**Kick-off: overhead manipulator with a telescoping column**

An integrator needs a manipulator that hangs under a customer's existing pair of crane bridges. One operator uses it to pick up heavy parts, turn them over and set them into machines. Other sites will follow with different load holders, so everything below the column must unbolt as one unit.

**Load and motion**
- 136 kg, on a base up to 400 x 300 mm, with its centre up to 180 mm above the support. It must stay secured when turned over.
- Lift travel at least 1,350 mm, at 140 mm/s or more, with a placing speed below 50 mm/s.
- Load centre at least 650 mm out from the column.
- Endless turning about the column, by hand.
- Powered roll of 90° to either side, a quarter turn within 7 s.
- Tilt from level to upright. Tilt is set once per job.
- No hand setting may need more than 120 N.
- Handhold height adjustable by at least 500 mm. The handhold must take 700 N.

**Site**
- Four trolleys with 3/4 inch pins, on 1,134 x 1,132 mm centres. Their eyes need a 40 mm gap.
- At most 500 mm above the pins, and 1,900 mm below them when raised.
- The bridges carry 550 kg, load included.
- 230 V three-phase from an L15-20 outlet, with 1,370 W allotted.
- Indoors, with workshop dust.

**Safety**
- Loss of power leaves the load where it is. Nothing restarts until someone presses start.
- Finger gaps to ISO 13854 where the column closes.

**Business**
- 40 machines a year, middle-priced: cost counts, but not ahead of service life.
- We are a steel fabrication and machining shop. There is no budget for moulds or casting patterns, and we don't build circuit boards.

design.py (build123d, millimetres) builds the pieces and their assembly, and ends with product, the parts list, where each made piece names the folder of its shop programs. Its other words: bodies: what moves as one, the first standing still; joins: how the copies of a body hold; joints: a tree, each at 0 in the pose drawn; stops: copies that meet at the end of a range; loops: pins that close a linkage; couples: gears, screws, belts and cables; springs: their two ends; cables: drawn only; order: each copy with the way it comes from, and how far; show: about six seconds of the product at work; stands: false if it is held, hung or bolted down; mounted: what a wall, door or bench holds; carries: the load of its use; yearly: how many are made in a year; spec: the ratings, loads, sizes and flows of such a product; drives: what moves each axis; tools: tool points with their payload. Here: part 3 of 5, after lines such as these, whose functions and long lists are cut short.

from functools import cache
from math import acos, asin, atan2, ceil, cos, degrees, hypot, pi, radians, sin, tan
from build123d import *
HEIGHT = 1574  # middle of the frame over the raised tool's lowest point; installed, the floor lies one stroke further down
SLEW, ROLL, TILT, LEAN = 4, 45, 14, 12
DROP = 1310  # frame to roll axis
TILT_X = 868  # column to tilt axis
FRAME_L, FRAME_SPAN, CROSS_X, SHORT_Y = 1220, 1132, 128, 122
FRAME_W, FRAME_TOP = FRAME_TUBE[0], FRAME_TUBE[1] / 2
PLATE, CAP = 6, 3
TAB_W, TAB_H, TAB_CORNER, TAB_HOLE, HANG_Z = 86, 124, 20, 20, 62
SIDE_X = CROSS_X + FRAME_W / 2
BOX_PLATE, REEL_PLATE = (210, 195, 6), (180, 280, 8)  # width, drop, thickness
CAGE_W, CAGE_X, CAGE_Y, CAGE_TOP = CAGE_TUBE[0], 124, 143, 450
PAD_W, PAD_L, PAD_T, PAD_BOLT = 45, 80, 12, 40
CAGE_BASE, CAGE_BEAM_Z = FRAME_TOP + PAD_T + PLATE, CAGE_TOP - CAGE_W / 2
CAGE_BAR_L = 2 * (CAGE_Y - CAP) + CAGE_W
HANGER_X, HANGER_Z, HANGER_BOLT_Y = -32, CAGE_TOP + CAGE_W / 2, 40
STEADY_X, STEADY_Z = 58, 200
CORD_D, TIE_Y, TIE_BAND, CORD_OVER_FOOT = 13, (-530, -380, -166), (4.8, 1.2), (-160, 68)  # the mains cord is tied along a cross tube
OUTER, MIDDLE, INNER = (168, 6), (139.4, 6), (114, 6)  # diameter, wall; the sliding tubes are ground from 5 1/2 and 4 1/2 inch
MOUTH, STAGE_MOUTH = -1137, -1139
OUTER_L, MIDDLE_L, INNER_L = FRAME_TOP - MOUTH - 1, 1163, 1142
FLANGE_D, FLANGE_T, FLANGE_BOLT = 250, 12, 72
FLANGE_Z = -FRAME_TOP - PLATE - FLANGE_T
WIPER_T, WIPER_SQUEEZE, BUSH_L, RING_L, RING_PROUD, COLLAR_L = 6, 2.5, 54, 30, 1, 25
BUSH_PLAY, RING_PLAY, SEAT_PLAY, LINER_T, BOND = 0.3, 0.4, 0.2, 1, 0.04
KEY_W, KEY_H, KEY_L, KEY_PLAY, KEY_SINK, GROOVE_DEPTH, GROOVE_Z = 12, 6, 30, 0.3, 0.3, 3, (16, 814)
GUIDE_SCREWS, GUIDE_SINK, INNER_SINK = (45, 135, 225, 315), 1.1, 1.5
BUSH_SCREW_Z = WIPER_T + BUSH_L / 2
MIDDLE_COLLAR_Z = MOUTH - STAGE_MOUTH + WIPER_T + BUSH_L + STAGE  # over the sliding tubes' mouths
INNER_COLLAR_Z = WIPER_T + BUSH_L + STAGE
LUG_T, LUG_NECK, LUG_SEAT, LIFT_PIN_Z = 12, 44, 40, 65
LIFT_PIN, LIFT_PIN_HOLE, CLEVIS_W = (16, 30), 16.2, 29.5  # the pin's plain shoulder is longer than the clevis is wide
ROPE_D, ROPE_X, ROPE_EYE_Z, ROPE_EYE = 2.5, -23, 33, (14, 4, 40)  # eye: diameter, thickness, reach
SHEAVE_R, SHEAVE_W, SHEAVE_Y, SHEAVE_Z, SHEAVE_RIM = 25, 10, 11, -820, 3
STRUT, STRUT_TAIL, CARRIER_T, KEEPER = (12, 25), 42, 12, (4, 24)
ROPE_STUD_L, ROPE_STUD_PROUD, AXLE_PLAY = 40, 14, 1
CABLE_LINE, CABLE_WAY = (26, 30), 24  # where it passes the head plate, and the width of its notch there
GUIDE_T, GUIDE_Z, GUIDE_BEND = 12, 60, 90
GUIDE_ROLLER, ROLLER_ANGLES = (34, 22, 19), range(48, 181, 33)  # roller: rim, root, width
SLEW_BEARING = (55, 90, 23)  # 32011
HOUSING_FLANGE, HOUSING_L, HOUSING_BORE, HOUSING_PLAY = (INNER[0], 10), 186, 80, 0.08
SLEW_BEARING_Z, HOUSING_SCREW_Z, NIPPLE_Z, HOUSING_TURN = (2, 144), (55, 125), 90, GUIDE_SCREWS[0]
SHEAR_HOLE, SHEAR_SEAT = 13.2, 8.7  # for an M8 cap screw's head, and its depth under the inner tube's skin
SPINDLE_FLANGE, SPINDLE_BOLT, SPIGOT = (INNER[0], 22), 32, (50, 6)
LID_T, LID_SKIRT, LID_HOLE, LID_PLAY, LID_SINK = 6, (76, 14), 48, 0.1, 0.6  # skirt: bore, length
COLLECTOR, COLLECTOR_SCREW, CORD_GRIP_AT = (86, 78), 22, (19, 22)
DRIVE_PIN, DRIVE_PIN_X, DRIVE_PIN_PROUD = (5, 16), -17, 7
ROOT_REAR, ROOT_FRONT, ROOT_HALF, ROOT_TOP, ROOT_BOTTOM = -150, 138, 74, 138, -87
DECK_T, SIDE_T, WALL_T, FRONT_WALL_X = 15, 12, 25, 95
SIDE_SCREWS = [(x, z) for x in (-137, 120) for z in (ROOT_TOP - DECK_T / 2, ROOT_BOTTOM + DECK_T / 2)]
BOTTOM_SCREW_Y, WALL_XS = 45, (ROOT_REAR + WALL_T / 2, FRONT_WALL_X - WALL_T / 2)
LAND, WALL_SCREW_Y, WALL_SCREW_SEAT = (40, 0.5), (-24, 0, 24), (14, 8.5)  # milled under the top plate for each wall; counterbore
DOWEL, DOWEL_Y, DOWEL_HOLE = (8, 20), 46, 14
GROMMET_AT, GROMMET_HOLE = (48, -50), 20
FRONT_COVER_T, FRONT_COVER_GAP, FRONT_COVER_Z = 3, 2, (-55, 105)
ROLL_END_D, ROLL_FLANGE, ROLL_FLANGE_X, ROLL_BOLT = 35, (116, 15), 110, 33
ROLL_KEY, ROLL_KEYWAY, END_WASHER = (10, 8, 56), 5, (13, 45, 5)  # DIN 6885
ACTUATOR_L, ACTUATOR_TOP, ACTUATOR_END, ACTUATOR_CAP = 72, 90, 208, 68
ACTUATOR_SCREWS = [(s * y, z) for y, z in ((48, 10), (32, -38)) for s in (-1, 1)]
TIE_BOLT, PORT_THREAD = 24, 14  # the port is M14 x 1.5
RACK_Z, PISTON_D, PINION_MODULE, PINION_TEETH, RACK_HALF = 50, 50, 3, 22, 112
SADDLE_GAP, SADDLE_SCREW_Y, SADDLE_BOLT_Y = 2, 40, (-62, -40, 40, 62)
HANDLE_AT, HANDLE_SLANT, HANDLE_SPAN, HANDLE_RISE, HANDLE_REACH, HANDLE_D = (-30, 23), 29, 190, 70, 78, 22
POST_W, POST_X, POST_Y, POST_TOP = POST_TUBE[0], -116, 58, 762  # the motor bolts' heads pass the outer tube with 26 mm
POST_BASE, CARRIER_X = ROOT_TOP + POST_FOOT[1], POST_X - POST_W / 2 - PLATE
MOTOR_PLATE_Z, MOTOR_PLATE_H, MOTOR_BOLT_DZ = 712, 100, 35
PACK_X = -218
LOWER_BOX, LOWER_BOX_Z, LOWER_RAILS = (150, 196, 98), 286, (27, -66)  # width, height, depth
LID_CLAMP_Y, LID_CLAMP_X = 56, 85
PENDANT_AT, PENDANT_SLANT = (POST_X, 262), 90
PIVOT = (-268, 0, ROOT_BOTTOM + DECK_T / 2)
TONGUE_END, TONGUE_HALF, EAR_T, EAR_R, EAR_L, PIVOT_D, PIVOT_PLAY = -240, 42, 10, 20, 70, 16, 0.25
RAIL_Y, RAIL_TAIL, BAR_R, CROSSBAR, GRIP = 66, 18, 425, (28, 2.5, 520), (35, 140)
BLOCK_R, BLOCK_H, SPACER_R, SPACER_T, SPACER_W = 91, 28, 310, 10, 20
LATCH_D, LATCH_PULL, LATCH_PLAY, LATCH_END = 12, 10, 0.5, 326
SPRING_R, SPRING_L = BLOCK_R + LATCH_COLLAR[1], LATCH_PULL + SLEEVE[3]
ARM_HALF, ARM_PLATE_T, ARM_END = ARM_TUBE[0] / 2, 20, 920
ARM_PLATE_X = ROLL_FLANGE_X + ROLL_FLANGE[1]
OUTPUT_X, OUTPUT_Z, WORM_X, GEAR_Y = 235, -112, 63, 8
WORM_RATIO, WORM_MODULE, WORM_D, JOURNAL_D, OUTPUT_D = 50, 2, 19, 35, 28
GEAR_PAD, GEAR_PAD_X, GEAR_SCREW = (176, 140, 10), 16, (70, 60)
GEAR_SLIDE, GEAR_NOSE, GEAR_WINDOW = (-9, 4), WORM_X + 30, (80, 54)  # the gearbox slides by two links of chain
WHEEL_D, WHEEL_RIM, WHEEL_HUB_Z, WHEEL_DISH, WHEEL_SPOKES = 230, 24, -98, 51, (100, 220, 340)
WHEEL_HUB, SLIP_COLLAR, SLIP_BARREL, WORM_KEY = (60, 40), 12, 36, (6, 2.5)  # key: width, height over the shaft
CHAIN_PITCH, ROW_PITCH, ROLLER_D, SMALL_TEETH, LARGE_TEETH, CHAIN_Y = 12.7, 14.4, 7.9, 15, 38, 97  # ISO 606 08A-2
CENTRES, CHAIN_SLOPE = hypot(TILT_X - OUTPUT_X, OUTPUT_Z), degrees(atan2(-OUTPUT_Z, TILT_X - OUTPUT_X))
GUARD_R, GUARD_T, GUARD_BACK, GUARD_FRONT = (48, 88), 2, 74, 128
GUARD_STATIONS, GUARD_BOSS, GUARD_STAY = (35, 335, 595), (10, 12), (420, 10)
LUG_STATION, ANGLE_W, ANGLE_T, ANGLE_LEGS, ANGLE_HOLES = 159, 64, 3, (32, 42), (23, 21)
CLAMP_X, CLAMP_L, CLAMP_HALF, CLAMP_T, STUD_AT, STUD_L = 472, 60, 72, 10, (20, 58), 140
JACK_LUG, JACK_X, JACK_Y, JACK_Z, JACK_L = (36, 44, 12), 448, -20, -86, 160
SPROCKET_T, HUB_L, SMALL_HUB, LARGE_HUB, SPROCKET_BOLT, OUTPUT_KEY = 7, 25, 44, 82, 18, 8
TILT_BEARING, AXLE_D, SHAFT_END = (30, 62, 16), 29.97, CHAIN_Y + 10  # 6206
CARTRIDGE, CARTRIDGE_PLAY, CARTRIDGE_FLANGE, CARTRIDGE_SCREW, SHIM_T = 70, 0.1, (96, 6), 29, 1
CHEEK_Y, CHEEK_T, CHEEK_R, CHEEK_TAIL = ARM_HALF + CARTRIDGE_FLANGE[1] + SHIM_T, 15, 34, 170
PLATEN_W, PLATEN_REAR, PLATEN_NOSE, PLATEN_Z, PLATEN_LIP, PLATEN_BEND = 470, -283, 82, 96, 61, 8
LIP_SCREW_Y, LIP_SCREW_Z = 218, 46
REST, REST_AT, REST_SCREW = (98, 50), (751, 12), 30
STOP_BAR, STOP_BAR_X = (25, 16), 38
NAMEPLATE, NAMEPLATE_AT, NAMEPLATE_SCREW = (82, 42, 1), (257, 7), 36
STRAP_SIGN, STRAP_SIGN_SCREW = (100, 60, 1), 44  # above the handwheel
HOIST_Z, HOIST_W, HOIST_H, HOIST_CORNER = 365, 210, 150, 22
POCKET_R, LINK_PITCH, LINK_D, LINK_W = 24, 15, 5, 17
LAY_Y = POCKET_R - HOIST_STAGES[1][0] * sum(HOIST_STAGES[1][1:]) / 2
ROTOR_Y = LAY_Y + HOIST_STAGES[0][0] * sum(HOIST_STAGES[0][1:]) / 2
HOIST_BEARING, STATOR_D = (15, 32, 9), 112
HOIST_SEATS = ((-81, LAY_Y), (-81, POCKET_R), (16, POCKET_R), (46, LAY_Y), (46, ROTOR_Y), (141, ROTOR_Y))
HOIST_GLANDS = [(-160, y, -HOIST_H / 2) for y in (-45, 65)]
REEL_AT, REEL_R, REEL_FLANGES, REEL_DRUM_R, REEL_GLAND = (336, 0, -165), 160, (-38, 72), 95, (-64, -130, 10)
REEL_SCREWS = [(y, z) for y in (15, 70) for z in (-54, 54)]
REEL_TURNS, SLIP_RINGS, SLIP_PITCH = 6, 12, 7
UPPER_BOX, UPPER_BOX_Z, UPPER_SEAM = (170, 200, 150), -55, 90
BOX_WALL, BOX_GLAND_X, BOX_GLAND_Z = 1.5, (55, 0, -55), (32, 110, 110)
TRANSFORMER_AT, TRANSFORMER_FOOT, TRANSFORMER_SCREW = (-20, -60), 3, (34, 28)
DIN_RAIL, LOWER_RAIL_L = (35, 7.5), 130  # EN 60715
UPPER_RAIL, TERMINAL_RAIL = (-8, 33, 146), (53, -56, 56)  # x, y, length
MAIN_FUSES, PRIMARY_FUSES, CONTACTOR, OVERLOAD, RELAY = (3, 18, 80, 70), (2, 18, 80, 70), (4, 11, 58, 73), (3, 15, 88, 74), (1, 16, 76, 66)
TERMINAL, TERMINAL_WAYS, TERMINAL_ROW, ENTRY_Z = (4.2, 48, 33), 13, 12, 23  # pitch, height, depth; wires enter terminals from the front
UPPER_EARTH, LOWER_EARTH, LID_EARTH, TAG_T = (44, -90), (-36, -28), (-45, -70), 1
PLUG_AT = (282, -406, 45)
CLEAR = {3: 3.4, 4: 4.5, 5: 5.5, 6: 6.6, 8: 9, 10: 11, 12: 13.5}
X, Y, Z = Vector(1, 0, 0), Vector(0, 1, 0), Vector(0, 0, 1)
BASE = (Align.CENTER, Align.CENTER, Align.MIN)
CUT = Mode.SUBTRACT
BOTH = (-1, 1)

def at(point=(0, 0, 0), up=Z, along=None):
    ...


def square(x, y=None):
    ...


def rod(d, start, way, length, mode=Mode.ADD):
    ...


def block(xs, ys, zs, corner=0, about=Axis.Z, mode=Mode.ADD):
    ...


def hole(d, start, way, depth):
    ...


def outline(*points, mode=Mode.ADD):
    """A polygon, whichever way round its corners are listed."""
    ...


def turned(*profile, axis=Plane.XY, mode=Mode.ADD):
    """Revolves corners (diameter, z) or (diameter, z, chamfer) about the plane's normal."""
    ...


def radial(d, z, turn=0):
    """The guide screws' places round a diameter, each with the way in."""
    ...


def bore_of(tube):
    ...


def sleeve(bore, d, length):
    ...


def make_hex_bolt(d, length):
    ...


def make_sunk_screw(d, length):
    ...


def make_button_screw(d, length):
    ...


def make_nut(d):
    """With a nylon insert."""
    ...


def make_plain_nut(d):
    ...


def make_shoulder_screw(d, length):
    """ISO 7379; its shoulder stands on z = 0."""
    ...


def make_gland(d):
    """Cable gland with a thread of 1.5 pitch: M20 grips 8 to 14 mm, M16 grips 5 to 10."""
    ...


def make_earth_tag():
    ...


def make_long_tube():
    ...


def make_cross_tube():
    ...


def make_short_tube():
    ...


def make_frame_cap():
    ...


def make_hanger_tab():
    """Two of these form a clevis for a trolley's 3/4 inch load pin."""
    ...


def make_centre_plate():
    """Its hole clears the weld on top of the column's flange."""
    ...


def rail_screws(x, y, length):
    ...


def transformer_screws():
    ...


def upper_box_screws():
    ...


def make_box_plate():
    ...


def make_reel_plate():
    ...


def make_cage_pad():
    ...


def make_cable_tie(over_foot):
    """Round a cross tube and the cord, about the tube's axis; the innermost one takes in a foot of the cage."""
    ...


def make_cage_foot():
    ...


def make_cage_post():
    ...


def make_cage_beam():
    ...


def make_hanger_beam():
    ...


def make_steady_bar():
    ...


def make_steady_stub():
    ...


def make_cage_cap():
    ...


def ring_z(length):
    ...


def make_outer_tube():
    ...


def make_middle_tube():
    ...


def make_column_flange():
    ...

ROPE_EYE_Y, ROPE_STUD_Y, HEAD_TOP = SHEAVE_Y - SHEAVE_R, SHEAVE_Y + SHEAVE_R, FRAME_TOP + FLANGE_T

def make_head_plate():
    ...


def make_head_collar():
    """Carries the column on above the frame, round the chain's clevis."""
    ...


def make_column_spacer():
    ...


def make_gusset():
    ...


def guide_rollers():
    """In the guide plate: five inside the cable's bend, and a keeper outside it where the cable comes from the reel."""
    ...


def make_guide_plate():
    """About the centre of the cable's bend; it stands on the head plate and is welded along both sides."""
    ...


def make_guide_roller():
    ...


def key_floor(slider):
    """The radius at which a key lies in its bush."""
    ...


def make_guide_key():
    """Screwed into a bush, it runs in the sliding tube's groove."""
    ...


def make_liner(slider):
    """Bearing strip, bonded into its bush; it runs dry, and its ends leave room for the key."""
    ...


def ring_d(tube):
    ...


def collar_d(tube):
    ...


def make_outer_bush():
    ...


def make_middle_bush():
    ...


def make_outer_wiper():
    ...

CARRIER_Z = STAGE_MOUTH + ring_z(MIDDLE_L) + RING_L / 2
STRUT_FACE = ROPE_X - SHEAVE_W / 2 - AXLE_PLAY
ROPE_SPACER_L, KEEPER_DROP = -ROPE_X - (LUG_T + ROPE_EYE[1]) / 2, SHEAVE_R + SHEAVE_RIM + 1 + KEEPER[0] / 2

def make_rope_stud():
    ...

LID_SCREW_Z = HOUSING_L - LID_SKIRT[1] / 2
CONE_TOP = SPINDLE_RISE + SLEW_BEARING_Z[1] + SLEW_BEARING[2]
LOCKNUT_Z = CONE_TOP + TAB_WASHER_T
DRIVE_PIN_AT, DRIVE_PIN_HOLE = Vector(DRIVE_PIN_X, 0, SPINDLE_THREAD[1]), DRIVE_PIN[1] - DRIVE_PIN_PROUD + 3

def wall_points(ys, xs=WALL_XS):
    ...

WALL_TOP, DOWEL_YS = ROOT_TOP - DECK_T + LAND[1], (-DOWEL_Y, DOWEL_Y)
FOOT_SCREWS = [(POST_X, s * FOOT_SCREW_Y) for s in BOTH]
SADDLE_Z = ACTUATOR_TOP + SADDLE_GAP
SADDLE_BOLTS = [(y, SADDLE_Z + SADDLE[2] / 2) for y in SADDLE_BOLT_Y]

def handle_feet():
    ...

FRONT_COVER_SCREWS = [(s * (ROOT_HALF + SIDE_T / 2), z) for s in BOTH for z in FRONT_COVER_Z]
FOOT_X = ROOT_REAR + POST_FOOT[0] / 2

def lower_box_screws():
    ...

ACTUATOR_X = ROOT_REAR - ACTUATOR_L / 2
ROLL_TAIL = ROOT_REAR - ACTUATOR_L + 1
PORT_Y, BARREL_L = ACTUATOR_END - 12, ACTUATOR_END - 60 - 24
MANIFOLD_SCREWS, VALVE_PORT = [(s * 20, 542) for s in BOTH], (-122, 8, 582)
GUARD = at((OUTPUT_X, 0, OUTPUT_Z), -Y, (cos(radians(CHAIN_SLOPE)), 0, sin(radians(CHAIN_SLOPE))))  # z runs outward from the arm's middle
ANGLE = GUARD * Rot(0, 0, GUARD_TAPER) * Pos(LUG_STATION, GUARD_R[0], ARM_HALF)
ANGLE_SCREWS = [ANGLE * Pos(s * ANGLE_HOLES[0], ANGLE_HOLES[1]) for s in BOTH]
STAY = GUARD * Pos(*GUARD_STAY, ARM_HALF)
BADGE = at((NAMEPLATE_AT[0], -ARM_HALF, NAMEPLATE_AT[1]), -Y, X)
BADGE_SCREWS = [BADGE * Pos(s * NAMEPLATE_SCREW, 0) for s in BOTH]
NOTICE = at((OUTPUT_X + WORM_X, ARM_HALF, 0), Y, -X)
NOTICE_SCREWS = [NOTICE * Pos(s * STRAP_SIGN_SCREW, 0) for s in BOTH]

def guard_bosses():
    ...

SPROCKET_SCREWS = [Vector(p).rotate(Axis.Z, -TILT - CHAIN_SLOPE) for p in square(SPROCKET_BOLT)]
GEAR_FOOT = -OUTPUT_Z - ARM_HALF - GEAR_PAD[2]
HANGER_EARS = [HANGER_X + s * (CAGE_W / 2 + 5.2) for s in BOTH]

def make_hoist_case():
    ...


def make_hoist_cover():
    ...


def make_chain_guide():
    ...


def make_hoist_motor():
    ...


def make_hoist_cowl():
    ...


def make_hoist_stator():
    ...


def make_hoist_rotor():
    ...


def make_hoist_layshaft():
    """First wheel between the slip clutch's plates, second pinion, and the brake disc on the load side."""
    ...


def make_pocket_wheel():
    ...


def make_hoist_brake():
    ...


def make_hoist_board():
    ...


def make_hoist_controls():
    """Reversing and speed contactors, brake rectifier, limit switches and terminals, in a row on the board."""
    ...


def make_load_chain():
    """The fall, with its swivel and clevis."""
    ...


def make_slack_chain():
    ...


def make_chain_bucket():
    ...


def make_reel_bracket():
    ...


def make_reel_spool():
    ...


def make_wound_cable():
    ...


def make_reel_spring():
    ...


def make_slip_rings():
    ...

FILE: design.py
@cache
def make_brush_holder():
    with BuildPart() as holder:
        block((40, 52), (REEL_FLANGES[0] + 6, SLIP_RINGS * SLIP_PITCH - 20), (-10, 10))
        for k in range(SLIP_RINGS):
            block((30.1, 40), (SLIP_PITCH * k - 19.5, SLIP_PITCH * k - 15.5), (-4, 4))
    return holder.part


# ================================================================ electrical boxes (bought and punched), backs on z = 0, y up
def enclosure(size, screws):
    w, h, depth = size
    block((-w / 2, w / 2), (-h / 2, h / 2), (0, depth), 4)
    block((BOX_WALL - w / 2, w / 2 - BOX_WALL), (BOX_WALL - h / 2, h / 2 - BOX_WALL), (BOX_WALL, depth), 4 - BOX_WALL, mode=CUT)
    for point in screws:
        hole(CLEAR[5], point, Z, BOX_WALL)


def hub(start, way, d=20):
    rod(d + 6, start, way, 6)
    hole(d, start, way, 6)


UPPER_LID_SCREWS = [(s * (UPPER_BOX[0] / 2 - 9), y) for y in (UPPER_BOX[1] / 2 - 8, 12 - UPPER_BOX[1] / 2) for s in BOTH]
CONDUIT_HOLES = [(-UPPER_BOX[0] / 2, -45, z) for z in (50, 108)]
TOP_GLANDS = [(x, UPPER_BOX[1] / 2, z) for x, z in zip(BOX_GLAND_X, BOX_GLAND_Z)]  # mains, reel, hoist
CONTROL_GLAND = (42, UPPER_BOX[1] / 2, 108)


@cache
def make_upper_box():
    w, h, depth = UPPER_BOX
    with BuildPart() as box:
        enclosure(UPPER_BOX, upper_box_screws())
        block((4 - w / 2, w / 2 - 4), (-h / 2, BOX_WALL - h / 2), (UPPER_SEAM, depth), mode=CUT)
        for x, y in UPPER_LID_SCREWS:
            block((x - 7 * x / abs(x), (w / 2 - 1) * x / abs(x)), (y - 6, y + 6), (depth - 6, depth))
            hole(4, (x, y, depth), -Z, 6)
        for point in TOP_GLANDS:
            hub(point, -Y)
        for point in CONDUIT_HOLES:
            hub(point, X)
        hub(CONTROL_GLAND, -Y, 16)
        hole(7, (0, -h / 2, 45), Y, BOX_WALL)  # drain
        for x, y in square(w / 2, 55):  # the back's rivets
            rod(8, (x, y, 11), X * (x / abs(x)), 1.5)
    return box.part


@cache
def make_upper_lid():
    w, h, depth = UPPER_BOX
    with BuildPart() as lid:
        block((-w / 2, w / 2), (-h / 2, h / 2), (depth, depth + BOX_WALL), 4)
        block((4.3 - w / 2, w / 2 - 4.3), (-h / 2, BOX_WALL - h / 2), (UPPER_SEAM + 1.5, depth))
        for x, y in UPPER_LID_SCREWS:
            hole(CLEAR[4], (x, y, depth), Z, BOX_WALL)
        for s in BOTH:  # lips down the box's sides
            block((s * (w / 2 - 4), s * (w / 2 + 0.3 + BOX_WALL)), (5 - h / 2, h / 2 - 5), (depth, depth + BOX_WALL))
            block((s * (w / 2 + 0.3), s * (w / 2 + 0.3 + BOX_WALL)), (5 - h / 2, h / 2 - 5), (depth - 10, depth))
        hole(23, (0, -h / 2, 122), Y, 0.6)  # knock-out
        rod(21, (0, -h / 2, 122), Y, 0.6)
        hole(7, (0, -h / 2, 122), Y, BOX_WALL)
        rod(5, (*LID_EARTH, depth), -Z, 8)  # earth stud
    return lid.part


LOWER_GLAND = (LOWER_BOX[0] / 2, -50, 42)
LOWER_PORTS = (((50, -LOWER_BOX[1] / 2, 68), Y), ((-LOWER_BOX[0] / 2, -37, 32), X), ((-LOWER_BOX[0] / 2, -20, 66), X))  # pendant, motor, valve


@cache
def make_lower_box():
    w, h, depth = LOWER_BOX
    with BuildPart() as box:
        enclosure(LOWER_BOX, lower_box_screws())
        hub(LOWER_GLAND, -X)
        for start, way in LOWER_PORTS:
            hub(start, way, 16)
        for s in BOTH:
            block((w / 2, LID_CLAMP_X + 7), (s * LID_CLAMP_Y - 9, s * LID_CLAMP_Y + 9), (depth - 26, depth - 16), 2)
            hole(5, (LID_CLAMP_X, s * LID_CLAMP_Y, depth - 16), -Z, 10)
        rod(6, (-w / 2 - 2.5, 20 - h / 2, depth - 16), Y, h - 40)  # hinge
    return box.part


@cache
def make_lower_lid():
    w, h, depth = LOWER_BOX
    with BuildPart() as lid:
        block((-w / 2 - 2, w / 2 + 2), (-h / 2 - 2, h / 2 + 2), (depth - 12, depth + BOX_WALL), 6)
        fillet(lid.edges().group_by(Axis.Z)[-1], 1.5)
        block((-w / 2 - 0.4, w / 2 + 0.4), (-h / 2 - 0.4, h / 2 + 0.4), (depth - 12, depth), 4.4, mode=CUT)
        for s in BOTH:
            block((w / 2 + 0.6, LID_CLAMP_X + 7), (s * LID_CLAMP_Y - 11, s * LID_CLAMP_Y + 11), (depth - 16, depth - 12))
            block((w / 2 + 0.6, w / 2 + 4), (s * LID_CLAMP_Y - 11, s * LID_CLAMP_Y + 11), (depth - 16, depth - 2))
            hole(CLEAR[5], (LID_CLAMP_X, s * LID_CLAMP_Y, depth - 12), -Z, 4)
        rod(5, (*LID_EARTH, depth), -Z, 8)  # earth stud
    return lid.part


@cache
def make_din_rail(length):
    width, high = DIN_RAIL
    half = [(13.5, 0), (13.5, high - 1), (width / 2, high - 1), (width / 2, high), (12.5, high), (12.5, 1)]
    with BuildPart() as rail:
        with BuildSketch(Plane.YZ):
            outline(*half, *[(-y, z) for y, z in half[::-1]])
        extrude(amount=length / 2, both=True)
        for point in rail_screws(0, 0, length):
            hole(CLEAR[5], point, Z, 1)
    return rail.part


def rail_catches(width):
    y, z = DIN_RAIL[0] / 2, DIN_RAIL[1]
    with BuildSketch(Plane.YZ) as catches:
        for s in BOTH:
            outline(*[(s * (y + dy), z + dz) for dy, dz in ((0, 0), (0, -1), (-0.5, -1), (0.5, -4), (2, -4), (2, 0))])
    extrude(catches.sketch, width / 2, both=True)


@cache
def make_rail_module(poles, pole_w, high, deep):
    """A device that snaps on the 35 mm rail; each pole takes a wire through each end face, and its screws are reached from the front."""
    x, z = poles * pole_w / 2, DIN_RAIL[1]
    with BuildPart() as module:
        block((-x, x), (-high / 2, high / 2), (z, z + 0.65 * deep))
        block((-x, x), (-high / 4, high / 4), (z, z + deep), 2, Axis.X)
        rail_catches(2 * x)
        with Locations(Z * (z + 0.65 * deep)):
            with GridLocations(pole_w, 0.75 * high, poles, 2):
                Cylinder(3.5, 8, mode=CUT)
        with Locations(Z * (z + ENTRY_Z)):
            with GridLocations(pole_w, high, poles, 2):
                Box(6, 8, 6, mode=CUT)
    return module.part


@cache
def make_terminals():
    """A row of push-in terminal blocks, each with two entries in its front."""
    (pitch, high, deep), z = TERMINAL, DIN_RAIL[1]
    width = TERMINAL_WAYS * pitch
    with BuildPart() as row:
        block((-width / 2, width / 2), (-high / 2, high / 2), (z, z + deep), 3, Axis.X)
        rail_catches(width)
        with Locations(Z * (z + deep)):
            with GridLocations(pitch, 2 * TERMINAL_ROW, TERMINAL_WAYS, 2):
                Box(3.2, 4, 8, mode=CUT)
    return row.part


@cache
def make_transformer():
    """On an EI 84 core, with its terminals and secondary fuse on top."""
    with BuildPart() as transformer:
        block((-42, 42), (-35, 35), (0, TRANSFORMER_FOOT))
        block((-42, 42), (-21, 21), (2, 72))
        block((-27, 27), (-35, 35), (16, 58), 10, Axis.X)
        block((-30, 30), (-12, 12), (72, 86))
        for point in square(*TRANSFORMER_SCREW):
            hole(CLEAR[5], point, Z, TRANSFORMER_FOOT)
    return transformer.part


def plug_clamp():
    """Two bars across the plug's back, drawn on the cord by two screws."""
    with BuildPart() as clamp:
        block((-10, 10), (-23, 23), (0, 18), 3)
        block((-0.5, 0.5), (-23, 23), (0, 18), mode=CUT)
        hole(14, (0, 0, 0), Z, 18)
        for s in BOTH:
            rod(4, (-10, s * 16, 9), X, 20)
            rod(7, (-10, s * 16, 9), -X, 2.5)
    return clamp.part


@cache
def make_plug():
    """NEMA L15-20P."""
    with BuildPart() as plug:
        turned((14, 18), (48, 18, 1), (48, 60, 3), (0, 60), (0, 20), (14, 20))
        with Locations(Rot(0, 0, 35)):
            add(plug_clamp())
        with Locations(Z * 60):
            with PolarLocations(12, 4):
                Box(1.6, 8, 20, align=BASE)
    return plug.part


# ================================================================ where everything sits
TOP = Pos(0, 0, HEIGHT)
HOIST, REEL = TOP * Pos(0, 0, HOIST_Z), TOP * Pos(REEL_AT)
UPPER = TOP * at((-SIDE_X - BOX_PLATE[2], 0, UPPER_BOX_Z), -X, -Y)
OUTER_MOUTH, SLIDER_MOUTH, KEYED = TOP * Pos(0, 0, MOUTH), TOP * Pos(0, 0, STAGE_MOUTH), Rot(0, 0, 90)
ROLLER_AXLE = GUIDE_ROLLER[2] + 1
GUIDE = TOP * at((CABLE_LINE[0] + GUIDE_BEND, CABLE_LINE[1], GUIDE_Z), -Y, X)  # in the cable's plane
HOUSING_LID = SLIDER_MOUTH * Pos(0, 0, HOUSING_L)
COLLECTOR_SEAT = HOUSING_LID * Pos(0, 0, LID_T)
CORD_GRIP = COLLECTOR_SEAT * Pos(*CORD_GRIP_AT, COLLECTOR[1])
SHEAVE, ROPE_EYE_AT = TOP * at((ROPE_X, SHEAVE_Y, SHEAVE_Z), X, Y), TOP * Pos(ROPE_X, ROPE_EYE_Y, ROPE_EYE_Z)
ROOT = TOP * Rot(0, 0, SLEW) * Pos(0, 0, -DROP)
SPINDLE, PACK, ACTUATOR = ROOT * Pos(0, 0, ROOT_TOP), ROOT * Pos(PACK_X, 0, 0), ROOT * Pos(ACTUATOR_X, 0, 0)
LOWER = ROOT * at((CARRIER_X, 0, LOWER_BOX_Z), -X, -Y)
PENDANT = ROOT * at((PENDANT_AT[0], -POST_Y - POST_W / 2, PENDANT_AT[1]), -Y, X) * Rot(0, 0, -PENDANT_SLANT)
BAR = ROOT * Pos(PIVOT) * Rot(0, -LEAN, 0)
ARM = ROOT * Rot(ROLL, 0, 0)
ROLL_SHAFT, GEARBOX, CHAIN = ARM * at(up=X, along=Y), ARM * Pos(OUTPUT_X, GEAR_Y, OUTPUT_Z), ARM * GUARD
WORM, CLAMP = GEARBOX * Pos(WORM_X, 0, 0), ARM * Pos(CLAMP_X, 0, 0)
TILT_SLEEVE = ARM * at((TILT_X, -ARM_HALF, 0), -Y, X)
TILT_FACES = [ARM * at((TILT_X, s * (ARM_HALF + CARTRIDGE_FLANGE[1]), 0), Y * s, X) for s in BOTH]
PLATEN = ARM * Pos(TILT_X, 0, 0) * Rot(0, TILT, 0)
TILT_SHAFT = PLATEN * at(up=-Y, along=-Z)
SIDE_Y, CORNERS = ROOT_HALF + SIDE_T, square(1)


def spots(frame, points, up=Z, along=None, z=None):
    return [frame * at(p if z is None else (*tuple(p)[:2], z), up, along or (X if abs(up.Z) == 1 else None)) for p in points]


def guide_screws(frame, d, *heights, sink=GUIDE_SINK):
    return [frame * at(start + way * sink, -way) for z in heights for start, way in radial(d, z)]


def key_place(mouth, slider):
    return [mouth * KEYED * Pos(key_floor(slider) - KEY_H / 2, 0, BUSH_SCREW_Z)]

def key_screw(mouth, tube):
    return spots(mouth * KEYED, [((bore_of(tube) - SEAT_PLAY) / 2 - KEY_SINK, 0, BUSH_SCREW_Z)], X)


def on_rail(box, y, *xs):
    return [box * Pos(x, y, BOX_WALL) for x in xs]


def seats(frames, z):
    return [frame * Pos(0, 0, z) for frame in frames]


SLEW_SEATS = [SLIDER_MOUTH * Pos(0, 0, SLEW_BEARING_Z[0]), SLIDER_MOUTH * at(Z * (SLEW_BEARING_Z[1] + SLEW_BEARING[2]), -Z, X)]
REAR_SEAT, FRONT_SEAT = spots(ROOT, [X * ROOT_REAR], X), spots(ROOT, [X * FRONT_WALL_X], -X)
TILT_SEATS = seats(TILT_FACES, -TILT_BEARING[2])
ACTUATOR_CAPS = [ACTUATOR * at((0, s * (ACTUATOR_END - 24), RACK_Z), Y * s, X) for s in BOTH]
MOTOR_BOLTS = [(y, MOTOR_PLATE_Z + z) for y, z in square(POST_Y, MOTOR_BOLT_DZ)]
LIFT_SHOULDER = TOP * Pos(LIFT_PIN[1] - CLEVIS_W / 2, 0, LIFT_PIN_Z)
SPROCKET_FACE = Pos(0, 0, CHAIN_Y + (ROW_PITCH + SPROCKET_T) / 2)
STUD_TOP = STUD_L - ARM_HALF - CLAMP_T
LIP_SCREWS = spots(PLATEN, [(PLATEN_NOSE - PLATE, s * LIP_SCREW_Y, PLATEN_Z + LIP_SCREW_Z) for s in BOTH], -X)
EARTHS = [box * Pos(*where, BOX_WALL) for box, where in ((UPPER, UPPER_EARTH), (LOWER, LOWER_EARTH))]

LINKS = {
    "frame": {
        "Long tube": spots(TOP, [(CAP - FRAME_L / 2, s * FRAME_SPAN / 2, 0) for s in BOTH], X, Y),
        "Cross tube": spots(TOP, [(s * CROSS_X, (FRAME_W - FRAME_SPAN) / 2, 0) for s in BOTH], Y, X),
        "Short tube": spots(TOP, [(FRAME_W / 2 - CROSS_X, s * SHORT_Y, 0) for s in BOTH], X, Y),
        "Frame cap": [TOP * at((i * (FRAME_L / 2 - CAP), j * FRAME_SPAN / 2, 0), X * i, Y) for j, i in CORNERS],
        "Hanger tab": [TOP * at((i * (FRAME_L - TAB_W) / 2, (j * FRAME_SPAN + s * FRAME_W) / 2, HANG_Z), Y * s, -X * s) for j, i in CORNERS for s in BOTH],
        "Centre plate": [TOP * Pos(0, 0, FLANGE_Z + FLANGE_T)],
        "Box plate": [TOP * at((-SIDE_X, 0, FRAME_TOP - BOX_PLATE[1] / 2), -X, -Y)],
        "Reel plate": [TOP * at((SIDE_X, 0, REEL_AT[2]), X, Y)],
        "Cage pad": [TOP * at((i * CAGE_X, j * (CAGE_Y + PAD_BOLT / 2), FRAME_TOP), Z, Y * j) for i, j in CORNERS],
        "Cord tie": spots(TOP, [(-CROSS_X, y, 0) for y in TIE_Y[:2]], -Y, X),
        "Foot tie": spots(TOP, [(-CROSS_X, TIE_Y[2], 0)], -Y, X),
        "Cage foot": [TOP * at((i * CAGE_X, j * (CAGE_Y + PAD_BOLT / 2), FRAME_TOP + PAD_T), Z, Y * j) for i, j in CORNERS],
        "Cage post": [TOP * at((i * CAGE_X, j * CAGE_Y, CAGE_BASE), Z, X * i) for i, j in CORNERS],
        "Cage beam": spots(TOP, [(-CAGE_X, s * CAGE_Y, CAGE_BEAM_Z) for s in BOTH], X, Z),
        "Hanger beam": [TOP * at((HANGER_X, 0, HANGER_Z), Y, X)],
        "Steady bar": [TOP * at((STEADY_X, -CAGE_BAR_L / 2, STEADY_Z), Y, X)],
        "Steady stub": spots(TOP, [(STEADY_X + CAGE_W / 2, s * CAGE_Y, STEADY_Z) for s in BOTH], X, Y),
        "Cage cap": [TOP * at((STEADY_X, s * CAGE_BAR_L / 2, STEADY_Z), Y * s, X) for s in BOTH],
        "Cage bolt": spots(TOP, square(CAGE_X, CAGE_Y + PAD_BOLT), z=CAGE_BASE),
        "Hanger bolt": spots(TOP, [(HANGER_EARS[0] - 5, s * HANGER_BOLT_Y, HANGER_Z) for s in BOTH], -X),
        "Hanger nut": spots(TOP, [(HANGER_EARS[1] + 5, s * HANGER_BOLT_Y, HANGER_Z) for s in BOTH], X),
        "Outer tube": [OUTER_MOUTH],
        "Column flange": [TOP * Pos(0, 0, FLANGE_Z)],
        "Gusset": [TOP * Rot(0, 0, a) * at((OUTER[0] / 2, PLATE / 2, FLANGE_Z), -Y, X) for a in range(0, 360, 90)],
        "Column spacer": spots(TOP, square(FLANGE_BOLT), z=-FRAME_TOP),
        "Head plate": [TOP * Pos(0, 0, FRAME_TOP)],
        "Head collar": [TOP * Pos(0, 0, HEAD_TOP)],
        "Guide plate": [GUIDE * Pos(0, 0, -ROLLER_AXLE / 2 - GUIDE_T)],
        "Guide roller": spots(GUIDE, guide_rollers()),
        "Roller screw": spots(GUIDE, guide_rollers(), z=-ROLLER_AXLE / 2),
        "Rope stud": [TOP * Pos(ROPE_X, ROPE_STUD_Y, HEAD_TOP + ROPE_STUD_PROUD)],
        "Rope nut": [TOP * at((ROPE_X, ROPE_STUD_Y, z), way, X) for z, way in ((FRAME_TOP, -Z), (HEAD_TOP, Z))],
        "Column bolt": spots(TOP, square(FLANGE_BOLT), z=HEAD_TOP),
        "Column washer": spots(TOP, square(FLANGE_BOLT), -Z, z=FLANGE_Z),
        "Column nut": spots(TOP, square(FLANGE_BOLT), -Z, z=FLANGE_Z - 2.5),
        "Outer bush": [OUTER_MOUTH * Pos(0, 0, WIPER_T) * KEYED],
        "Outer liner": [OUTER_MOUTH * Pos(0, 0, WIPER_T) * KEYED],
        "Outer key": key_place(OUTER_MOUTH, MIDDLE),
        "Outer key screw": key_screw(OUTER_MOUTH, OUTER),
        "Outer wiper": [OUTER_MOUTH],
        "Outer bush screw": guide_screws(OUTER_MOUTH, OUTER[0], BUSH_SCREW_Z),
        **{name: [HOIST] for name in ("Hoist case", "Hoist cover", "Chain guide", "Hoist motor housing", "Hoist cowl", "Hoist board", "Hoist controls", "Slack chain", "Chain bucket")},
        "Hoist stator": [HOIST * Pos(0, ROTOR_Y, 0)],
        "Hoist brake": [HOIST * Pos(0, LAY_Y, 0)],
        "Hoist bearing": spots(HOIST, HOIST_SEATS, X),
        "Hoist gland": spots(HOIST, HOIST_GLANDS, -Z),
        **{name: [REEL] for name in ("Reel bracket", "Reel spring", "Slip rings")},
        "Reel gland": spots(REEL, [REEL_GLAND], -Y),
        "Reel screw": spots(TOP, [(SIDE_X, y, REEL_AT[2] + z) for y, z in REEL_SCREWS], -X),
        "Upper box": [UPPER],
        "Upper lid": [UPPER],
        "Upper lid screw": spots(UPPER, UPPER_LID_SCREWS, z=UPPER_BOX[2] + BOX_WALL),
        "Upper gland": spots(UPPER, TOP_GLANDS, Y) + spots(UPPER, CONDUIT_HOLES, -X),
        "Control gland": spots(UPPER, [CONTROL_GLAND], Y),
        "Upper earth tag": EARTHS[:1],
        "Upper earth screw": seats(EARTHS[:1], TAG_T),
        "Transformer": [UPPER * Pos(*TRANSFORMER_AT, BOX_WALL)],
        "Transformer screw": spots(UPPER, transformer_screws(), z=BOX_WALL + TRANSFORMER_FOOT),
        "Upper rail": on_rail(UPPER, UPPER_RAIL[1], UPPER_RAIL[0]),
        "Terminal rail": on_rail(UPPER, TERMINAL_RAIL[1], TERMINAL_RAIL[0]),
        "Upper rail screw": spots(UPPER, rail_screws(*UPPER_RAIL) + rail_screws(*TERMINAL_RAIL), z=BOX_WALL + 1),
        "Fuse holder": on_rail(UPPER, UPPER_RAIL[1], 37),
        "Main contactor": on_rail(UPPER, UPPER_RAIL[1], -17),
        "Primary fuse holder": on_rail(UPPER, UPPER_RAIL[1], -61),
        "Upper terminals": on_rail(UPPER, TERMINAL_RAIL[1], TERMINAL_RAIL[0]),
    },
    "plug": {"Plug": spots(TOP, [PLUG_AT], Y)},
    "hoist rotor": {"Hoist rotor": [HOIST * Pos(0, ROTOR_Y, 0)]},
    "hoist layshaft": {"Hoist layshaft": [HOIST * Pos(0, LAY_Y, 0)]},
    "pocket wheel": {"Pocket wheel": [HOIST * Pos(0, POCKET_R, 0)]},
    "chain": {
        "Load chain": [HOIST],
        "Lift pin": [LIFT_SHOULDER * at(up=-X)],
        "Lift washer": [LIFT_SHOULDER * at(up=X)],
        "Lift nut": spots(LIFT_SHOULDER, [X * 2.5], X),
    },
    "spool": {name: [REEL] for name in ("Reel spool", "Wound cable", "Brush holder")},
    "middle": {
        "Middle tube": [SLIDER_MOUTH],
        "Middle bush": [SLIDER_MOUTH * Pos(0, 0, WIPER_T) * KEYED],
        "Middle liner": [SLIDER_MOUTH * Pos(0, 0, WIPER_T) * KEYED],
        "Middle key": key_place(SLIDER_MOUTH, INNER),
        "Middle key screw": key_screw(SLIDER_MOUTH, MIDDLE),
        "Middle wiper": [SLIDER_MOUTH],
        "Middle collar": [SLIDER_MOUTH * Pos(0, 0, MIDDLE_COLLAR_Z)],
        "Middle ring": [SLIDER_MOUTH * Pos(0, 0, ring_z(MIDDLE_L))],
        "Middle bush screw": guide_screws(SLIDER_MOUTH, MIDDLE[0], BUSH_SCREW_Z),
        "Middle collar screw": guide_screws(SLIDER_MOUTH, collar_d(OUTER), MIDDLE_COLLAR_Z + COLLAR_L / 2),
        "Middle ring screw": guide_screws(TOP, ring_d(OUTER), CARRIER_Z),
        "Sheave carrier": [TOP * Pos(0, 0, CARRIER_Z - CARRIER_T / 2)],
        "Sheave strut": [TOP * Pos(STRUT_FACE, SHEAVE_Y, SHEAVE_Z)],
        "Sheave screw": seats([SHEAVE], STRUT_FACE - ROPE_X),
        "Rope keeper": spots(TOP, [(STRUT_FACE - STRUT[0] + KEEPER[1], SHEAVE_Y, SHEAVE_Z - KEEPER_DROP)], X),
    },
    "sheave": {"Sheave": [SHEAVE]},
    "inner": {
        "Inner tube": [SLIDER_MOUTH],
        "Lift lug": [TOP * at((-LUG_T / 2, 0, LIFT_PIN_Z), X, Y)],
        "Rope eye": [ROPE_EYE_AT],
        "Rope spacer": spots(ROPE_EYE_AT, [X * ROPE_EYE[1] / 2], X),
        "Rope screw": spots(ROPE_EYE_AT, [X * -ROPE_EYE[1] / 2], -X),
        "Inner collar": [SLIDER_MOUTH * Pos(0, 0, INNER_COLLAR_Z)],
        "Inner ring": [SLIDER_MOUTH * Pos(0, 0, ring_z(INNER_L))],
        "Inner ring screw": (guide_screws(SLIDER_MOUTH, collar_d(MIDDLE), INNER_COLLAR_Z + COLLAR_L / 2, sink=INNER_SINK)
                             + guide_screws(SLIDER_MOUTH, ring_d(MIDDLE), ring_z(INNER_L) + RING_L / 2, sink=INNER_SINK)),
        "Slew housing": [SLIDER_MOUTH * Rot(0, 0, HOUSING_TURN)],
        "Housing screw": guide_screws(SLIDER_MOUTH, INNER[0], *HOUSING_SCREW_Z, sink=SHEAR_SEAT),
        "Grease nipple": guide_screws(SLIDER_MOUTH, INNER[0], NIPPLE_Z, sink=SHEAR_SEAT)[:1],
        "Housing lid": [HOUSING_LID],
        "Housing lid screw": guide_screws(SLIDER_MOUTH, bore_of(INNER) - HOUSING_PLAY, LID_SCREW_Z, sink=LID_SINK),
        "Collector case": [COLLECTOR_SEAT],
        "Collector screw": spots(HOUSING_LID, square(COLLECTOR_SCREW), -Z),
        "Cord grip": [CORD_GRIP],
        "Slew bearing cup": SLEW_SEATS,
        "Slew seal": [SLIDER_MOUTH * Pos(0, 0, -HOUSING_FLANGE[1])],
    },
    "root": {
        "Spindle": [SPINDLE],
        "Slew bearing cone": SLEW_SEATS,
        "Locknut": [SPINDLE * Pos(0, 0, LOCKNUT_Z)],
        "Tab washer": [SPINDLE * Pos(0, 0, CONE_TOP)],
        "Drive pin": [SPINDLE * Pos(DRIVE_PIN_AT + Z * (DRIVE_PIN_PROUD - DRIVE_PIN[1]))],
        "Collector rotor": [COLLECTOR_SEAT * Rot(0, 0, SLEW)],
        "Spindle gland": spots(SPINDLE, [Z * -SPIGOT[1]], -Z),
        "Spindle screw": spots(SPINDLE, square(SPINDLE_BOLT), -Z, z=-DECK_T),
        "Top plate": [SPINDLE * Pos(0, 0, -DECK_T)],
        "Rear wall": [ROOT * at(X * (ROOT_REAR + WALL_T), -X, -Y)],
        "Front wall": [ROOT * at(X * (FRONT_WALL_X - WALL_T), X, Y)],
        "Wall dowel": spots(ROOT, wall_points(DOWEL_YS), z=WALL_TOP - DOWEL[1] / 2),
        "Rear wall screw": spots(ROOT, wall_points(WALL_SCREW_Y, WALL_XS[:1]), z=POST_BASE),
        "Front wall screw": spots(ROOT, wall_points(WALL_SCREW_Y, WALL_XS[1:]), z=ROOT_TOP - WALL_SCREW_SEAT[1]),
        "Saddle": [ROOT * Pos(ROOT_REAR, 0, SADDLE_Z)],
        "Saddle bolt": spots(ROOT, [(ROOT_REAR + WALL_T, y, z) for y, z in SADDLE_BOLTS], X),
        "Saddle screw": spots(ROOT, [(ACTUATOR_X, s * SADDLE_SCREW_Y, ACTUATOR_TOP + 20) for s in BOTH]),
        "Upright foot": [ROOT * Pos(FOOT_X, 0, ROOT_TOP)],
        "Foot screw": spots(ROOT, FOOT_SCREWS, z=POST_BASE),
        "Upright": spots(ROOT, [(POST_X, s * POST_Y, POST_BASE) for s in BOTH]),
        "Upright sleeve": spots(ROOT, [(POST_X - POST_W / 2, y, z) for y, z in MOTOR_BOLTS], X),
        "Upright cap": spots(ROOT, [(POST_X, s * POST_Y, POST_TOP) for s in BOTH]),
        "Motor plate": [ROOT * at((CARRIER_X + PLATE, 0, MOTOR_PLATE_Z), -X, -Y)],
        "Carrier plate": [LOWER * Pos(0, 0, -PLATE)],
        "Bottom plate": [ROOT * Pos(0, 0, ROOT_BOTTOM)],
        "Bottom screw": spots(ROOT, [(x, s * BOTTOM_SCREW_Y, ROOT_BOTTOM) for x in WALL_XS for s in BOTH], -Z),
        "Pivot ear": spots(ROOT * Pos(PIVOT), [-Y * TONGUE_HALF, Y * (TONGUE_HALF + EAR_T)], -Y, X),
        "Sector": spots(ROOT * Pos(PIVOT), [Y * EAR_T / 2], -Y, X),
        "Side plate": spots(ROOT, [-Y * ROOT_HALF, Y * SIDE_Y], -Y, X),
        "Side screw": [ROOT * at((x, s * SIDE_Y, z), Y * s) for s in BOTH for x, z in SIDE_SCREWS],
        "Front cover": [ROOT * at(X * ROOT_FRONT, X, Y)],
        "Front cover screw": spots(ROOT, [(ROOT_FRONT + FRONT_COVER_T, y, z) for y, z in FRONT_COVER_SCREWS], X),
        "Loop handle": [ROOT * at((HANDLE_AT[0], s * SIDE_Y, HANDLE_AT[1]), Y * s, X * s) * Rot(0, 0, -s * HANDLE_SLANT) for s in BOTH],
        "Handle screw": [ROOT * at((p.X, s * ROOT_HALF, p.Y), -Y * s) for s in BOTH for p in handle_feet()],
        "Grommet": [ROOT * Pos(*GROMMET_AT, ROOT_BOTTOM + DECK_T)],
        "Rear bearing outer": REAR_SEAT,
        "Front bearing outer": FRONT_SEAT,
        "Actuator housing": [ACTUATOR],
        "Actuator barrel": [ACTUATOR * at((0, s * 60, RACK_Z), Y * s, X) for s in BOTH],
        "Actuator cap": ACTUATOR_CAPS,
        "Burst valve": [cap * at((8, 0, 12), X) for cap in ACTUATOR_CAPS],
        "Tie bolt": [p for cap in ACTUATOR_CAPS for p in spots(cap, square(TIE_BOLT), z=24)],
        "Hose elbow": spots(ACTUATOR, [(ACTUATOR_CAP / 2, s * PORT_Y, RACK_Z) for s in BOTH]),
        "Actuator screw": spots(ROOT, [(ROOT_REAR - ACTUATOR_L, y, z) for y, z in ACTUATOR_SCREWS], -X),
        **{name: [PACK] for name in ("Pump motor", "Pump stator", "Pump rotor", "Pump body", "Oil tank", "Tank clamp", "Valve block", "Solenoid valve")},
        "Manifold screw": spots(PACK, [(-156, y, z) for y, z in MANIFOLD_SCREWS], -X),
        "Pump idler": [PACK * Pos(22, 0, 0)],
        "Motor bolt": spots(ROOT, [(POST_X + POST_W / 2, y, z) for y, z in MOTOR_BOLTS], X),
        "Motor nut": spots(ROOT, [(CARRIER_X - 4, y, z) for y, z in MOTOR_BOLTS], -X),
        "Lower box": [LOWER],
        "Lower lid": [LOWER],
        "Lower lid screw": spots(LOWER, [(LID_CLAMP_X, s * LID_CLAMP_Y) for s in BOTH], z=LOWER_BOX[2] - 12),
        "Lower gland": spots(LOWER, [LOWER_GLAND], X),
        "Lead gland": [LOWER * at(start, -way) for start, way in LOWER_PORTS],
        "Lower earth tag": EARTHS[1:],
        "Lower earth screw": seats(EARTHS[1:], TAG_T),
        "Lower rail": [LOWER * Pos(0, y, BOX_WALL) for y in LOWER_RAILS],
        "Lower rail screw": spots(LOWER, lower_box_screws()[:4], z=BOX_WALL + 1),
        "Pump contactor": on_rail(LOWER, LOWER_RAILS[0], -42),
        "Overload": on_rail(LOWER, LOWER_RAILS[0], 5),
        "Valve relay": on_rail(LOWER, LOWER_RAILS[0], 37, 57),
        "Lower terminals": on_rail(LOWER, LOWER_RAILS[1], -14),
        "Pendant": [PENDANT],
        "Pendant magnet": [PENDANT],
        "Stop button": [PENDANT * Pos(2, 0, 48)],
        "Start button": [PENDANT * Pos(22, 0, 48)],
        "Pendant boot": spots(PENDANT, [(84, 0, 33)], X),
    },
    "rack": {"Actuator rack": [ACTUATOR * Pos(0, 0, RACK_Z)]},
    "handlebar": {
        "Bar rail": spots(BAR, [Y * s * RAIL_Y for s in BOTH]),
        "Crossbar": spots(BAR, [(0, -CROSSBAR[2] / 2, BAR_R)], Y),
        "Latch block": spots(BAR, [Z * BLOCK_R], Z, Y),
        "Bar spacer": spots(BAR, [Z * SPACER_R], Z, Y),
        "Latch sleeve": [BAR * Pos(0, 0, BLOCK_R + BLOCK_H)],
        "Latch spring": [BAR * Pos(0, 0, SPRING_R)],
        "Grip": [BAR * at((0, s * (CROSSBAR[2] / 2 + 5 - GRIP[1]), BAR_R), Y * s) for s in BOTH],
        "Pivot pin": [BAR * at(up=Y)],
        "Pivot washer": [BAR * at(Y * s * (RAIL_Y + POST_W / 2), Y * s) for s in BOTH],
        "Pivot screw": [BAR * at(Y * s * (RAIL_Y + POST_W / 2 + 2), Y * s) for s in BOTH],
    },
    "latch": {
        "Latch rod": [BAR],
        "Latch collar": [BAR * Pos(0, 0, BLOCK_R)],
        "Latch knob": [BAR * Pos(0, 0, LATCH_END)],
    },
    "arm": {
        "Roll shaft": [ROLL_SHAFT],
        "Roll key": [ROLL_SHAFT * at((ROLL_END_D / 2 - ROLL_KEYWAY, 0, ACTUATOR_X), X, Z)],
        "Actuator pinion": [ROLL_SHAFT * Pos(0, 0, ACTUATOR_X)],
        "End washer": spots(ARM, [X * (ROLL_TAIL - 2)], -X),
        "End screw": spots(ARM, [X * (ROLL_TAIL - 2 - END_WASHER[2])], -X),
        "Rear bearing inner": REAR_SEAT,
        "Front bearing inner": FRONT_SEAT,
        "Flange screw": spots(ROLL_SHAFT, square(ROLL_BOLT), -Z, z=ROLL_FLANGE_X),
        "Arm plate": [ROLL_SHAFT * Pos(0, 0, ARM_PLATE_X)],
        "Arm tube": [ARM],
        "Arm cap": [ROLL_SHAFT * Pos(0, 0, ARM_END)],
        "Gearbox pad": [GEARBOX * Pos(GEAR_PAD_X, 0, GEAR_FOOT)],
        "Stop bar": spots(ARM, [(TILT_X + STOP_BAR_X, 0, -ARM_HALF - STOP_BAR[1])], Z, Y),
        "Rest pad": [ARM * Pos(*REST_AT, ARM_HALF)],
        "Rest screw": spots(ARM, [(REST_AT[0] + s * REST_SCREW, REST_AT[1], PLATEN_Z - 1) for s in BOTH]),
        "Nameplate": [ARM * BADGE],
        "Nameplate screw": seats([ARM * p for p in BADGE_SCREWS], NAMEPLATE[2]),
        "Strap sign": [ARM * NOTICE],
        "Strap sign screw": seats([ARM * p for p in NOTICE_SCREWS], STRAP_SIGN[2]),
        "Cartridge": [TILT_SLEEVE],
        "Cartridge screw": spots(TILT_SLEEVE, square(CARTRIDGE_SCREW), z=CARTRIDGE_FLANGE[1]),
        "Tilt bearing outer": TILT_SEATS,
        "Gearbox case": [GEARBOX],
        "Gearbox washer": spots(GEARBOX * Pos(GEAR_PAD_X, 0, GEAR_FOOT - 10), square(*GEAR_SCREW), -Z),
        "Gearbox screw": spots(GEARBOX * Pos(GEAR_PAD_X, 0, GEAR_FOOT - 10 - 1.6), square(*GEAR_SCREW), -Z),
        "Upper clamp": [CLAMP * Pos(0, 0, ARM_HALF)],
        "Lower clamp": [CLAMP * Pos(0, 0, -ARM_HALF - CLAMP_T)],
        "Clamp stud": spots(CLAMP, square(*STUD_AT), z=STUD_TOP),
        "Clamp nut": spots(CLAMP, square(*STUD_AT), z=ARM_HALF + CLAMP_T),
        "Thread cap": spots(CLAMP, square(*STUD_AT), z=STUD_TOP - 10),
        "Jack lug": spots(ARM, [(JACK_X, JACK_Y, -ARM_HALF - CLAMP_T - JACK_LUG[1] / 2)], X, Y),
        "Jack screw": spots(ARM, [(OUTPUT_X + GEAR_NOSE + JACK_L, JACK_Y, JACK_Z)], X),
        "Jack nut": spots(ARM, [(JACK_X + JACK_LUG[2], JACK_Y, JACK_Z)], X),
        "Roller chain": [CHAIN * Pos(0, 0, CHAIN_Y)],
        "Guard back": [CHAIN * Pos(0, 0, GUARD_BACK)],
        "Guard rim": [CHAIN * Pos(0, 0, GUARD_BACK)],
        "Guard boss": spots(CHAIN, guard_bosses(), z=GUARD_FRONT - GUARD_BOSS[1]),
        "Guard angle": [ARM * ANGLE * Rot(0, 0, -90)],
        "Angle screw": seats([ARM * p for p in ANGLE_SCREWS], ANGLE_T),
        "Guard stay": [ARM * STAY],
        "Stay screw": [CHAIN * Pos(*GUARD_STAY, GUARD_BACK + GUARD_T)],
        "Guard cover": [CHAIN * Pos(0, 0, GUARD_FRONT)],
        "Cover screw": spots(CHAIN, guard_bosses(), z=GUARD_FRONT + GUARD_T),
    },
    "handwheel": {
        "Worm": [WORM],
        "Slip hub": [WORM * Pos(0, 0, WHEEL_HUB_Z)],
        "Handwheel set screw": spots(WORM, [(WORM_D / 2 + WORM_KEY[1] + 16, 0, WHEEL_HUB_Z - SLIP_COLLAR / 2)], X),
    },
    "wheel rim": {"Handwheel": [WORM * Pos(0, 0, WHEEL_HUB_Z)]},
    "worm wheel": {
        "Worm wheel": [CHAIN],
        "Small sprocket": [CHAIN * Pos(0, 0, CHAIN_Y)],
        "Small sprocket washer": [CHAIN * SPROCKET_FACE],
        "Small sprocket screw": seats([CHAIN * SPROCKET_FACE], END_WASHER[2]),
    },
    "platen": {
        "Platen": [PLATEN * Pos(PLATEN_NOSE, 0, PLATEN_Z)],
        "Lip washer": LIP_SCREWS,
        "Lip screw": seats(LIP_SCREWS, 1.6),
        "Cheek": spots(PLATEN, [-Y * CHEEK_Y, Y * (CHEEK_Y + CHEEK_T)], -Y, X),
        "Cheek set screw": spots(PLATEN, [(0, s * (CHEEK_Y + CHEEK_T / 2), -AXLE_D / 2 - 16) for s in BOTH], -Z),
        "Tilt shaft": [TILT_SHAFT],
        "Tilt bearing inner": TILT_SEATS,
        "Shim": TILT_FACES,
        "Large sprocket": [CHAIN * Pos(CENTRES, 0, CHAIN_Y)],
        "Large sprocket screw": spots(CHAIN * Pos(CENTRES, 0, 0) * SPROCKET_FACE, SPROCKET_SCREWS),
    },
}
PLACES = {name: places for link in LINKS.values() for name, places in link.items()}

if __name__ == "__main__":
    assembly = Compound(children=[
        *[place * make_long_tube() for place in PLACES["Long tube"]],  # Long tube
        *[place * make_cross_tube() for place in PLACES["Cross tube"]],  # Cross tube
        *[place * make_short_tube() for place in PLACES["Short tube"]],  # Short tube
        *[place * make_frame_cap() for place in PLACES["Frame cap"]],  # Frame cap
        *[place * make_hanger_tab() for place in PLACES["Hanger tab"]],  # Hanger tab
        PLACES["Centre plate"][0] * make_centre_plate(),  # Centre plate-1
        PLACES["Box plate"][0] * make_box_plate(),  # Box plate-1
        PLACES["Reel plate"][0] * make_reel_plate(),  # Reel plate-1
        *[place * make_cage_pad() for place in PLACES["Cage pad"]],  # Cage pad
        *[place * make_cable_tie(False) for place in PLACES["Cord tie"]],  # Cord tie
        PLACES["Foot tie"][0] * make_cable_tie(True),  # Foot tie-1
        *[place * make_cage_foot() for place in PLACES["Cage foot"]],  # Cage foot
        *[place * make_cage_post() for place in PLACES["Cage post"]],  # Cage post
        *[place * make_cage_beam() for place in PLACES["Cage beam"]],  # Cage beam
        PLACES["Hanger beam"][0] * make_hanger_beam(),  # Hanger beam-1
        PLACES["Steady bar"][0] * make_steady_bar(),  # Steady bar-1
        *[place * make_steady_stub() for place in PLACES["Steady stub"]],  # Steady stub
        *[place * make_cage_cap() for place in PLACES["Cage cap"]],  # Cage cap
        *[place * make_hex_bolt(10, 16) for place in PLACES["Cage bolt"]],  # Cage bolt
        *[place * make_hex_bolt(12, 75) for place in PLACES["Hanger bolt"]],  # Hanger bolt
        *[place * make_nut(12) for place in PLACES["Hanger nut"]],  # Hanger nut
        PLACES["Outer tube"][0] * make_outer_tube(),  # Outer tube-1
        PLACES["Column flange"][0] * make_column_flange(),  # Column flange-1
        *[place * make_gusset() for place in PLACES["Gusset"]],  # Gusset
        *[place * make_column_spacer() for place in PLACES["Column spacer"]],  # Column spacer
        PLACES["Head plate"][0] * make_head_plate(),  # Head plate-1
        PLACES["Head collar"][0] * make_head_collar(),  # Head collar-1
        PLACES["Guide plate"][0] * make_guide_plate(),  # Guide plate-1
        *[place * make_guide_roller() for place in PLACES["Guide roller"]],  # Guide roller
        *[place * make_shoulder_screw(8, ROLLER_AXLE) for place in PLACES["Roller screw"]],  # Roller screw
        PLACES["Rope stud"][0] * make_rope_stud(),  # Rope stud-1
        *[place * make_plain_nut(6) for place in PLACES["Rope nut"]],  # Rope nut
        *[place * make_hex_bolt(12, 100) for place in PLACES["Column bolt"]],  # Column bolt
        *[place * sleeve(13, 24, 2.5) for place in PLACES["Column washer"]],  # Column washer
        *[place * make_nut(12) for place in PLACES["Column nut"]],  # Column nut
        PLACES["Outer bush"][0] * make_outer_bush(),  # Outer bush-1
        PLACES["Outer liner"][0] * make_liner(MIDDLE),  # Outer liner-1
        PLACES["Outer key"][0] * make_guide_key(),  # Outer key-1

        PLACES["Outer key screw"][0] * make_sunk_screw(4, 10),  # Outer key screw-1
        PLACES["Outer wiper"][0] * make_outer_wiper(),  # Outer wiper-1
        *[place * make_sunk_screw(5, 10) for place in PLACES["Outer bush screw"]],  # Outer bush screw
        PLACES["Hoist case"][0] * make_hoist_case(),  # Hoist case-1
        PLACES["Hoist cover"][0] * make_hoist_cover(),  # Hoist cover-1
        PLACES["Chain guide"][0] * make_chain_guide(),  # Chain guide-1
        PLACES["Hoist motor housing"][0] * make_hoist_motor(),  # Hoist motor housing-1
        PLACES["Hoist cowl"][0] * make_hoist_cowl(),  # Hoist cowl-1
        PLACES["Hoist board"][0] * make_hoist_board(),  # Hoist board-1
        PLACES["Hoist controls"][0] * make_hoist_controls(),  # Hoist controls-1
        PLACES["Slack chain"][0] * make_slack_chain(),  # Slack chain-1
        PLACES["Chain bucket"][0] * make_chain_bucket(),  # Chain bucket-1
        PLACES["Hoist stator"][0] * make_hoist_stator(),  # Hoist stator-1
        PLACES["Hoist brake"][0] * make_hoist_brake(),  # Hoist brake-1
        *[place * sleeve(*HOIST_BEARING) for place in PLACES["Hoist bearing"]],  # Hoist bearing
        *[place * make_gland(20) for place in PLACES["Hoist gland"]],  # Hoist gland
        PLACES["Reel bracket"][0] * make_reel_bracket(),  # Reel bracket-1
        PLACES["Reel spring"][0] * make_reel_spring(),  # Reel spring-1
        PLACES["Slip rings"][0] * make_slip_rings(),  # Slip rings-1
        PLACES["Reel gland"][0] * make_gland(20),  # Reel gland-1
        *[place * make_sunk_screw(8, 20) for place in PLACES["Reel screw"]],  # Reel screw
        PLACES["Upper box"][0] * make_upper_box(),  # Upper box-1
        PLACES["Upper lid"][0] * make_upper_lid(),  # Upper lid-1
        *[place * make_button_screw(4, 8) for place in PLACES["Upper lid screw"]],  # Upper lid screw
        *[place * make_gland(20) for place in PLACES["Upper gland"]],  # Upper gland
        PLACES["Control gland"][0] * make_gland(16),  # Control gland-1
        PLACES["Upper earth tag"][0] * make_earth_tag(),  # Upper earth tag-1
        PLACES["Upper earth screw"][0] * make_button_screw(5, 8),  # Upper earth screw-1
        PLACES["Transformer"][0] * make_transformer(),  # Transformer-1
        *[place * make_button_screw(5, 10) for place in PLACES["Transformer screw"]],  # Transformer screw
        PLACES["Upper rail"][0] * make_din_rail(UPPER_RAIL[2]),  # Upper rail-1
        PLACES["Terminal rail"][0] * make_din_rail(TERMINAL_RAIL[2]),  # Terminal rail-1
        *[place * make_button_screw(5, 8) for place in PLACES["Upper rail screw"]],  # Upper rail screw
        PLACES["Fuse holder"][0] * make_rail_module(*MAIN_FUSES),  # Fuse holder-1
        PLACES["Primary fuse holder"][0] * make_rail_module(*PRIMARY_FUSES),  # Primary fuse holder-1
        PLACES["Main contactor"][0] * make_rail_module(*CONTACTOR),  # Main contactor-1
        PLACES["Upper terminals"][0] * make_terminals(),  # Upper terminals-1
        PLACES["Plug"][0] * make_plug(),  # Plug-1
        PLACES["Hoist rotor"][0] * make_hoist_rotor(),  # Hoist rotor-1
        PLACES["Hoist layshaft"][0] * make_hoist_layshaft(),  # Hoist layshaft-1
        PLACES["Pocket wheel"][0] * make_pocket_wheel(),  # Pocket wheel-1
        PLACES["Load chain"][0] * make_load_chain(),  # Load chain-1
        PLACES["Lift pin"][0] * make_shoulder_screw(*LIFT_PIN),  # Lift pin-1
        PLACES["Lift washer"][0] * sleeve(13, 24, 2.5),  # Lift washer-1
        PLACES["Lift nut"][0] * make_nut(12),  # Lift nut-1
        PLACES["Reel spool"][0] * make_reel_spool(),  # Reel spool-1
        PLACES["Wound cable"][0] * make_wound_cable(),  # Wound cable-1
        PLACES["Brush holder"][0] * make_brush_holder(),  # Brush holder-1
        PLACES["Middle tube"][0] * make_middle_tube(),  # Middle tube-1
        PLACES["Middle bush"][0] * make_middle_bush(),  # Middle bush-1
        PLACES["Middle liner"][0] * make_liner(INNER),  # Middle liner-1
        PLACES["Middle key"][0] * make_guide_key(),  # Middle key-1
        PLACES["Middle key screw"][0] * make_sunk_screw(4, 8),  # Middle key screw-1
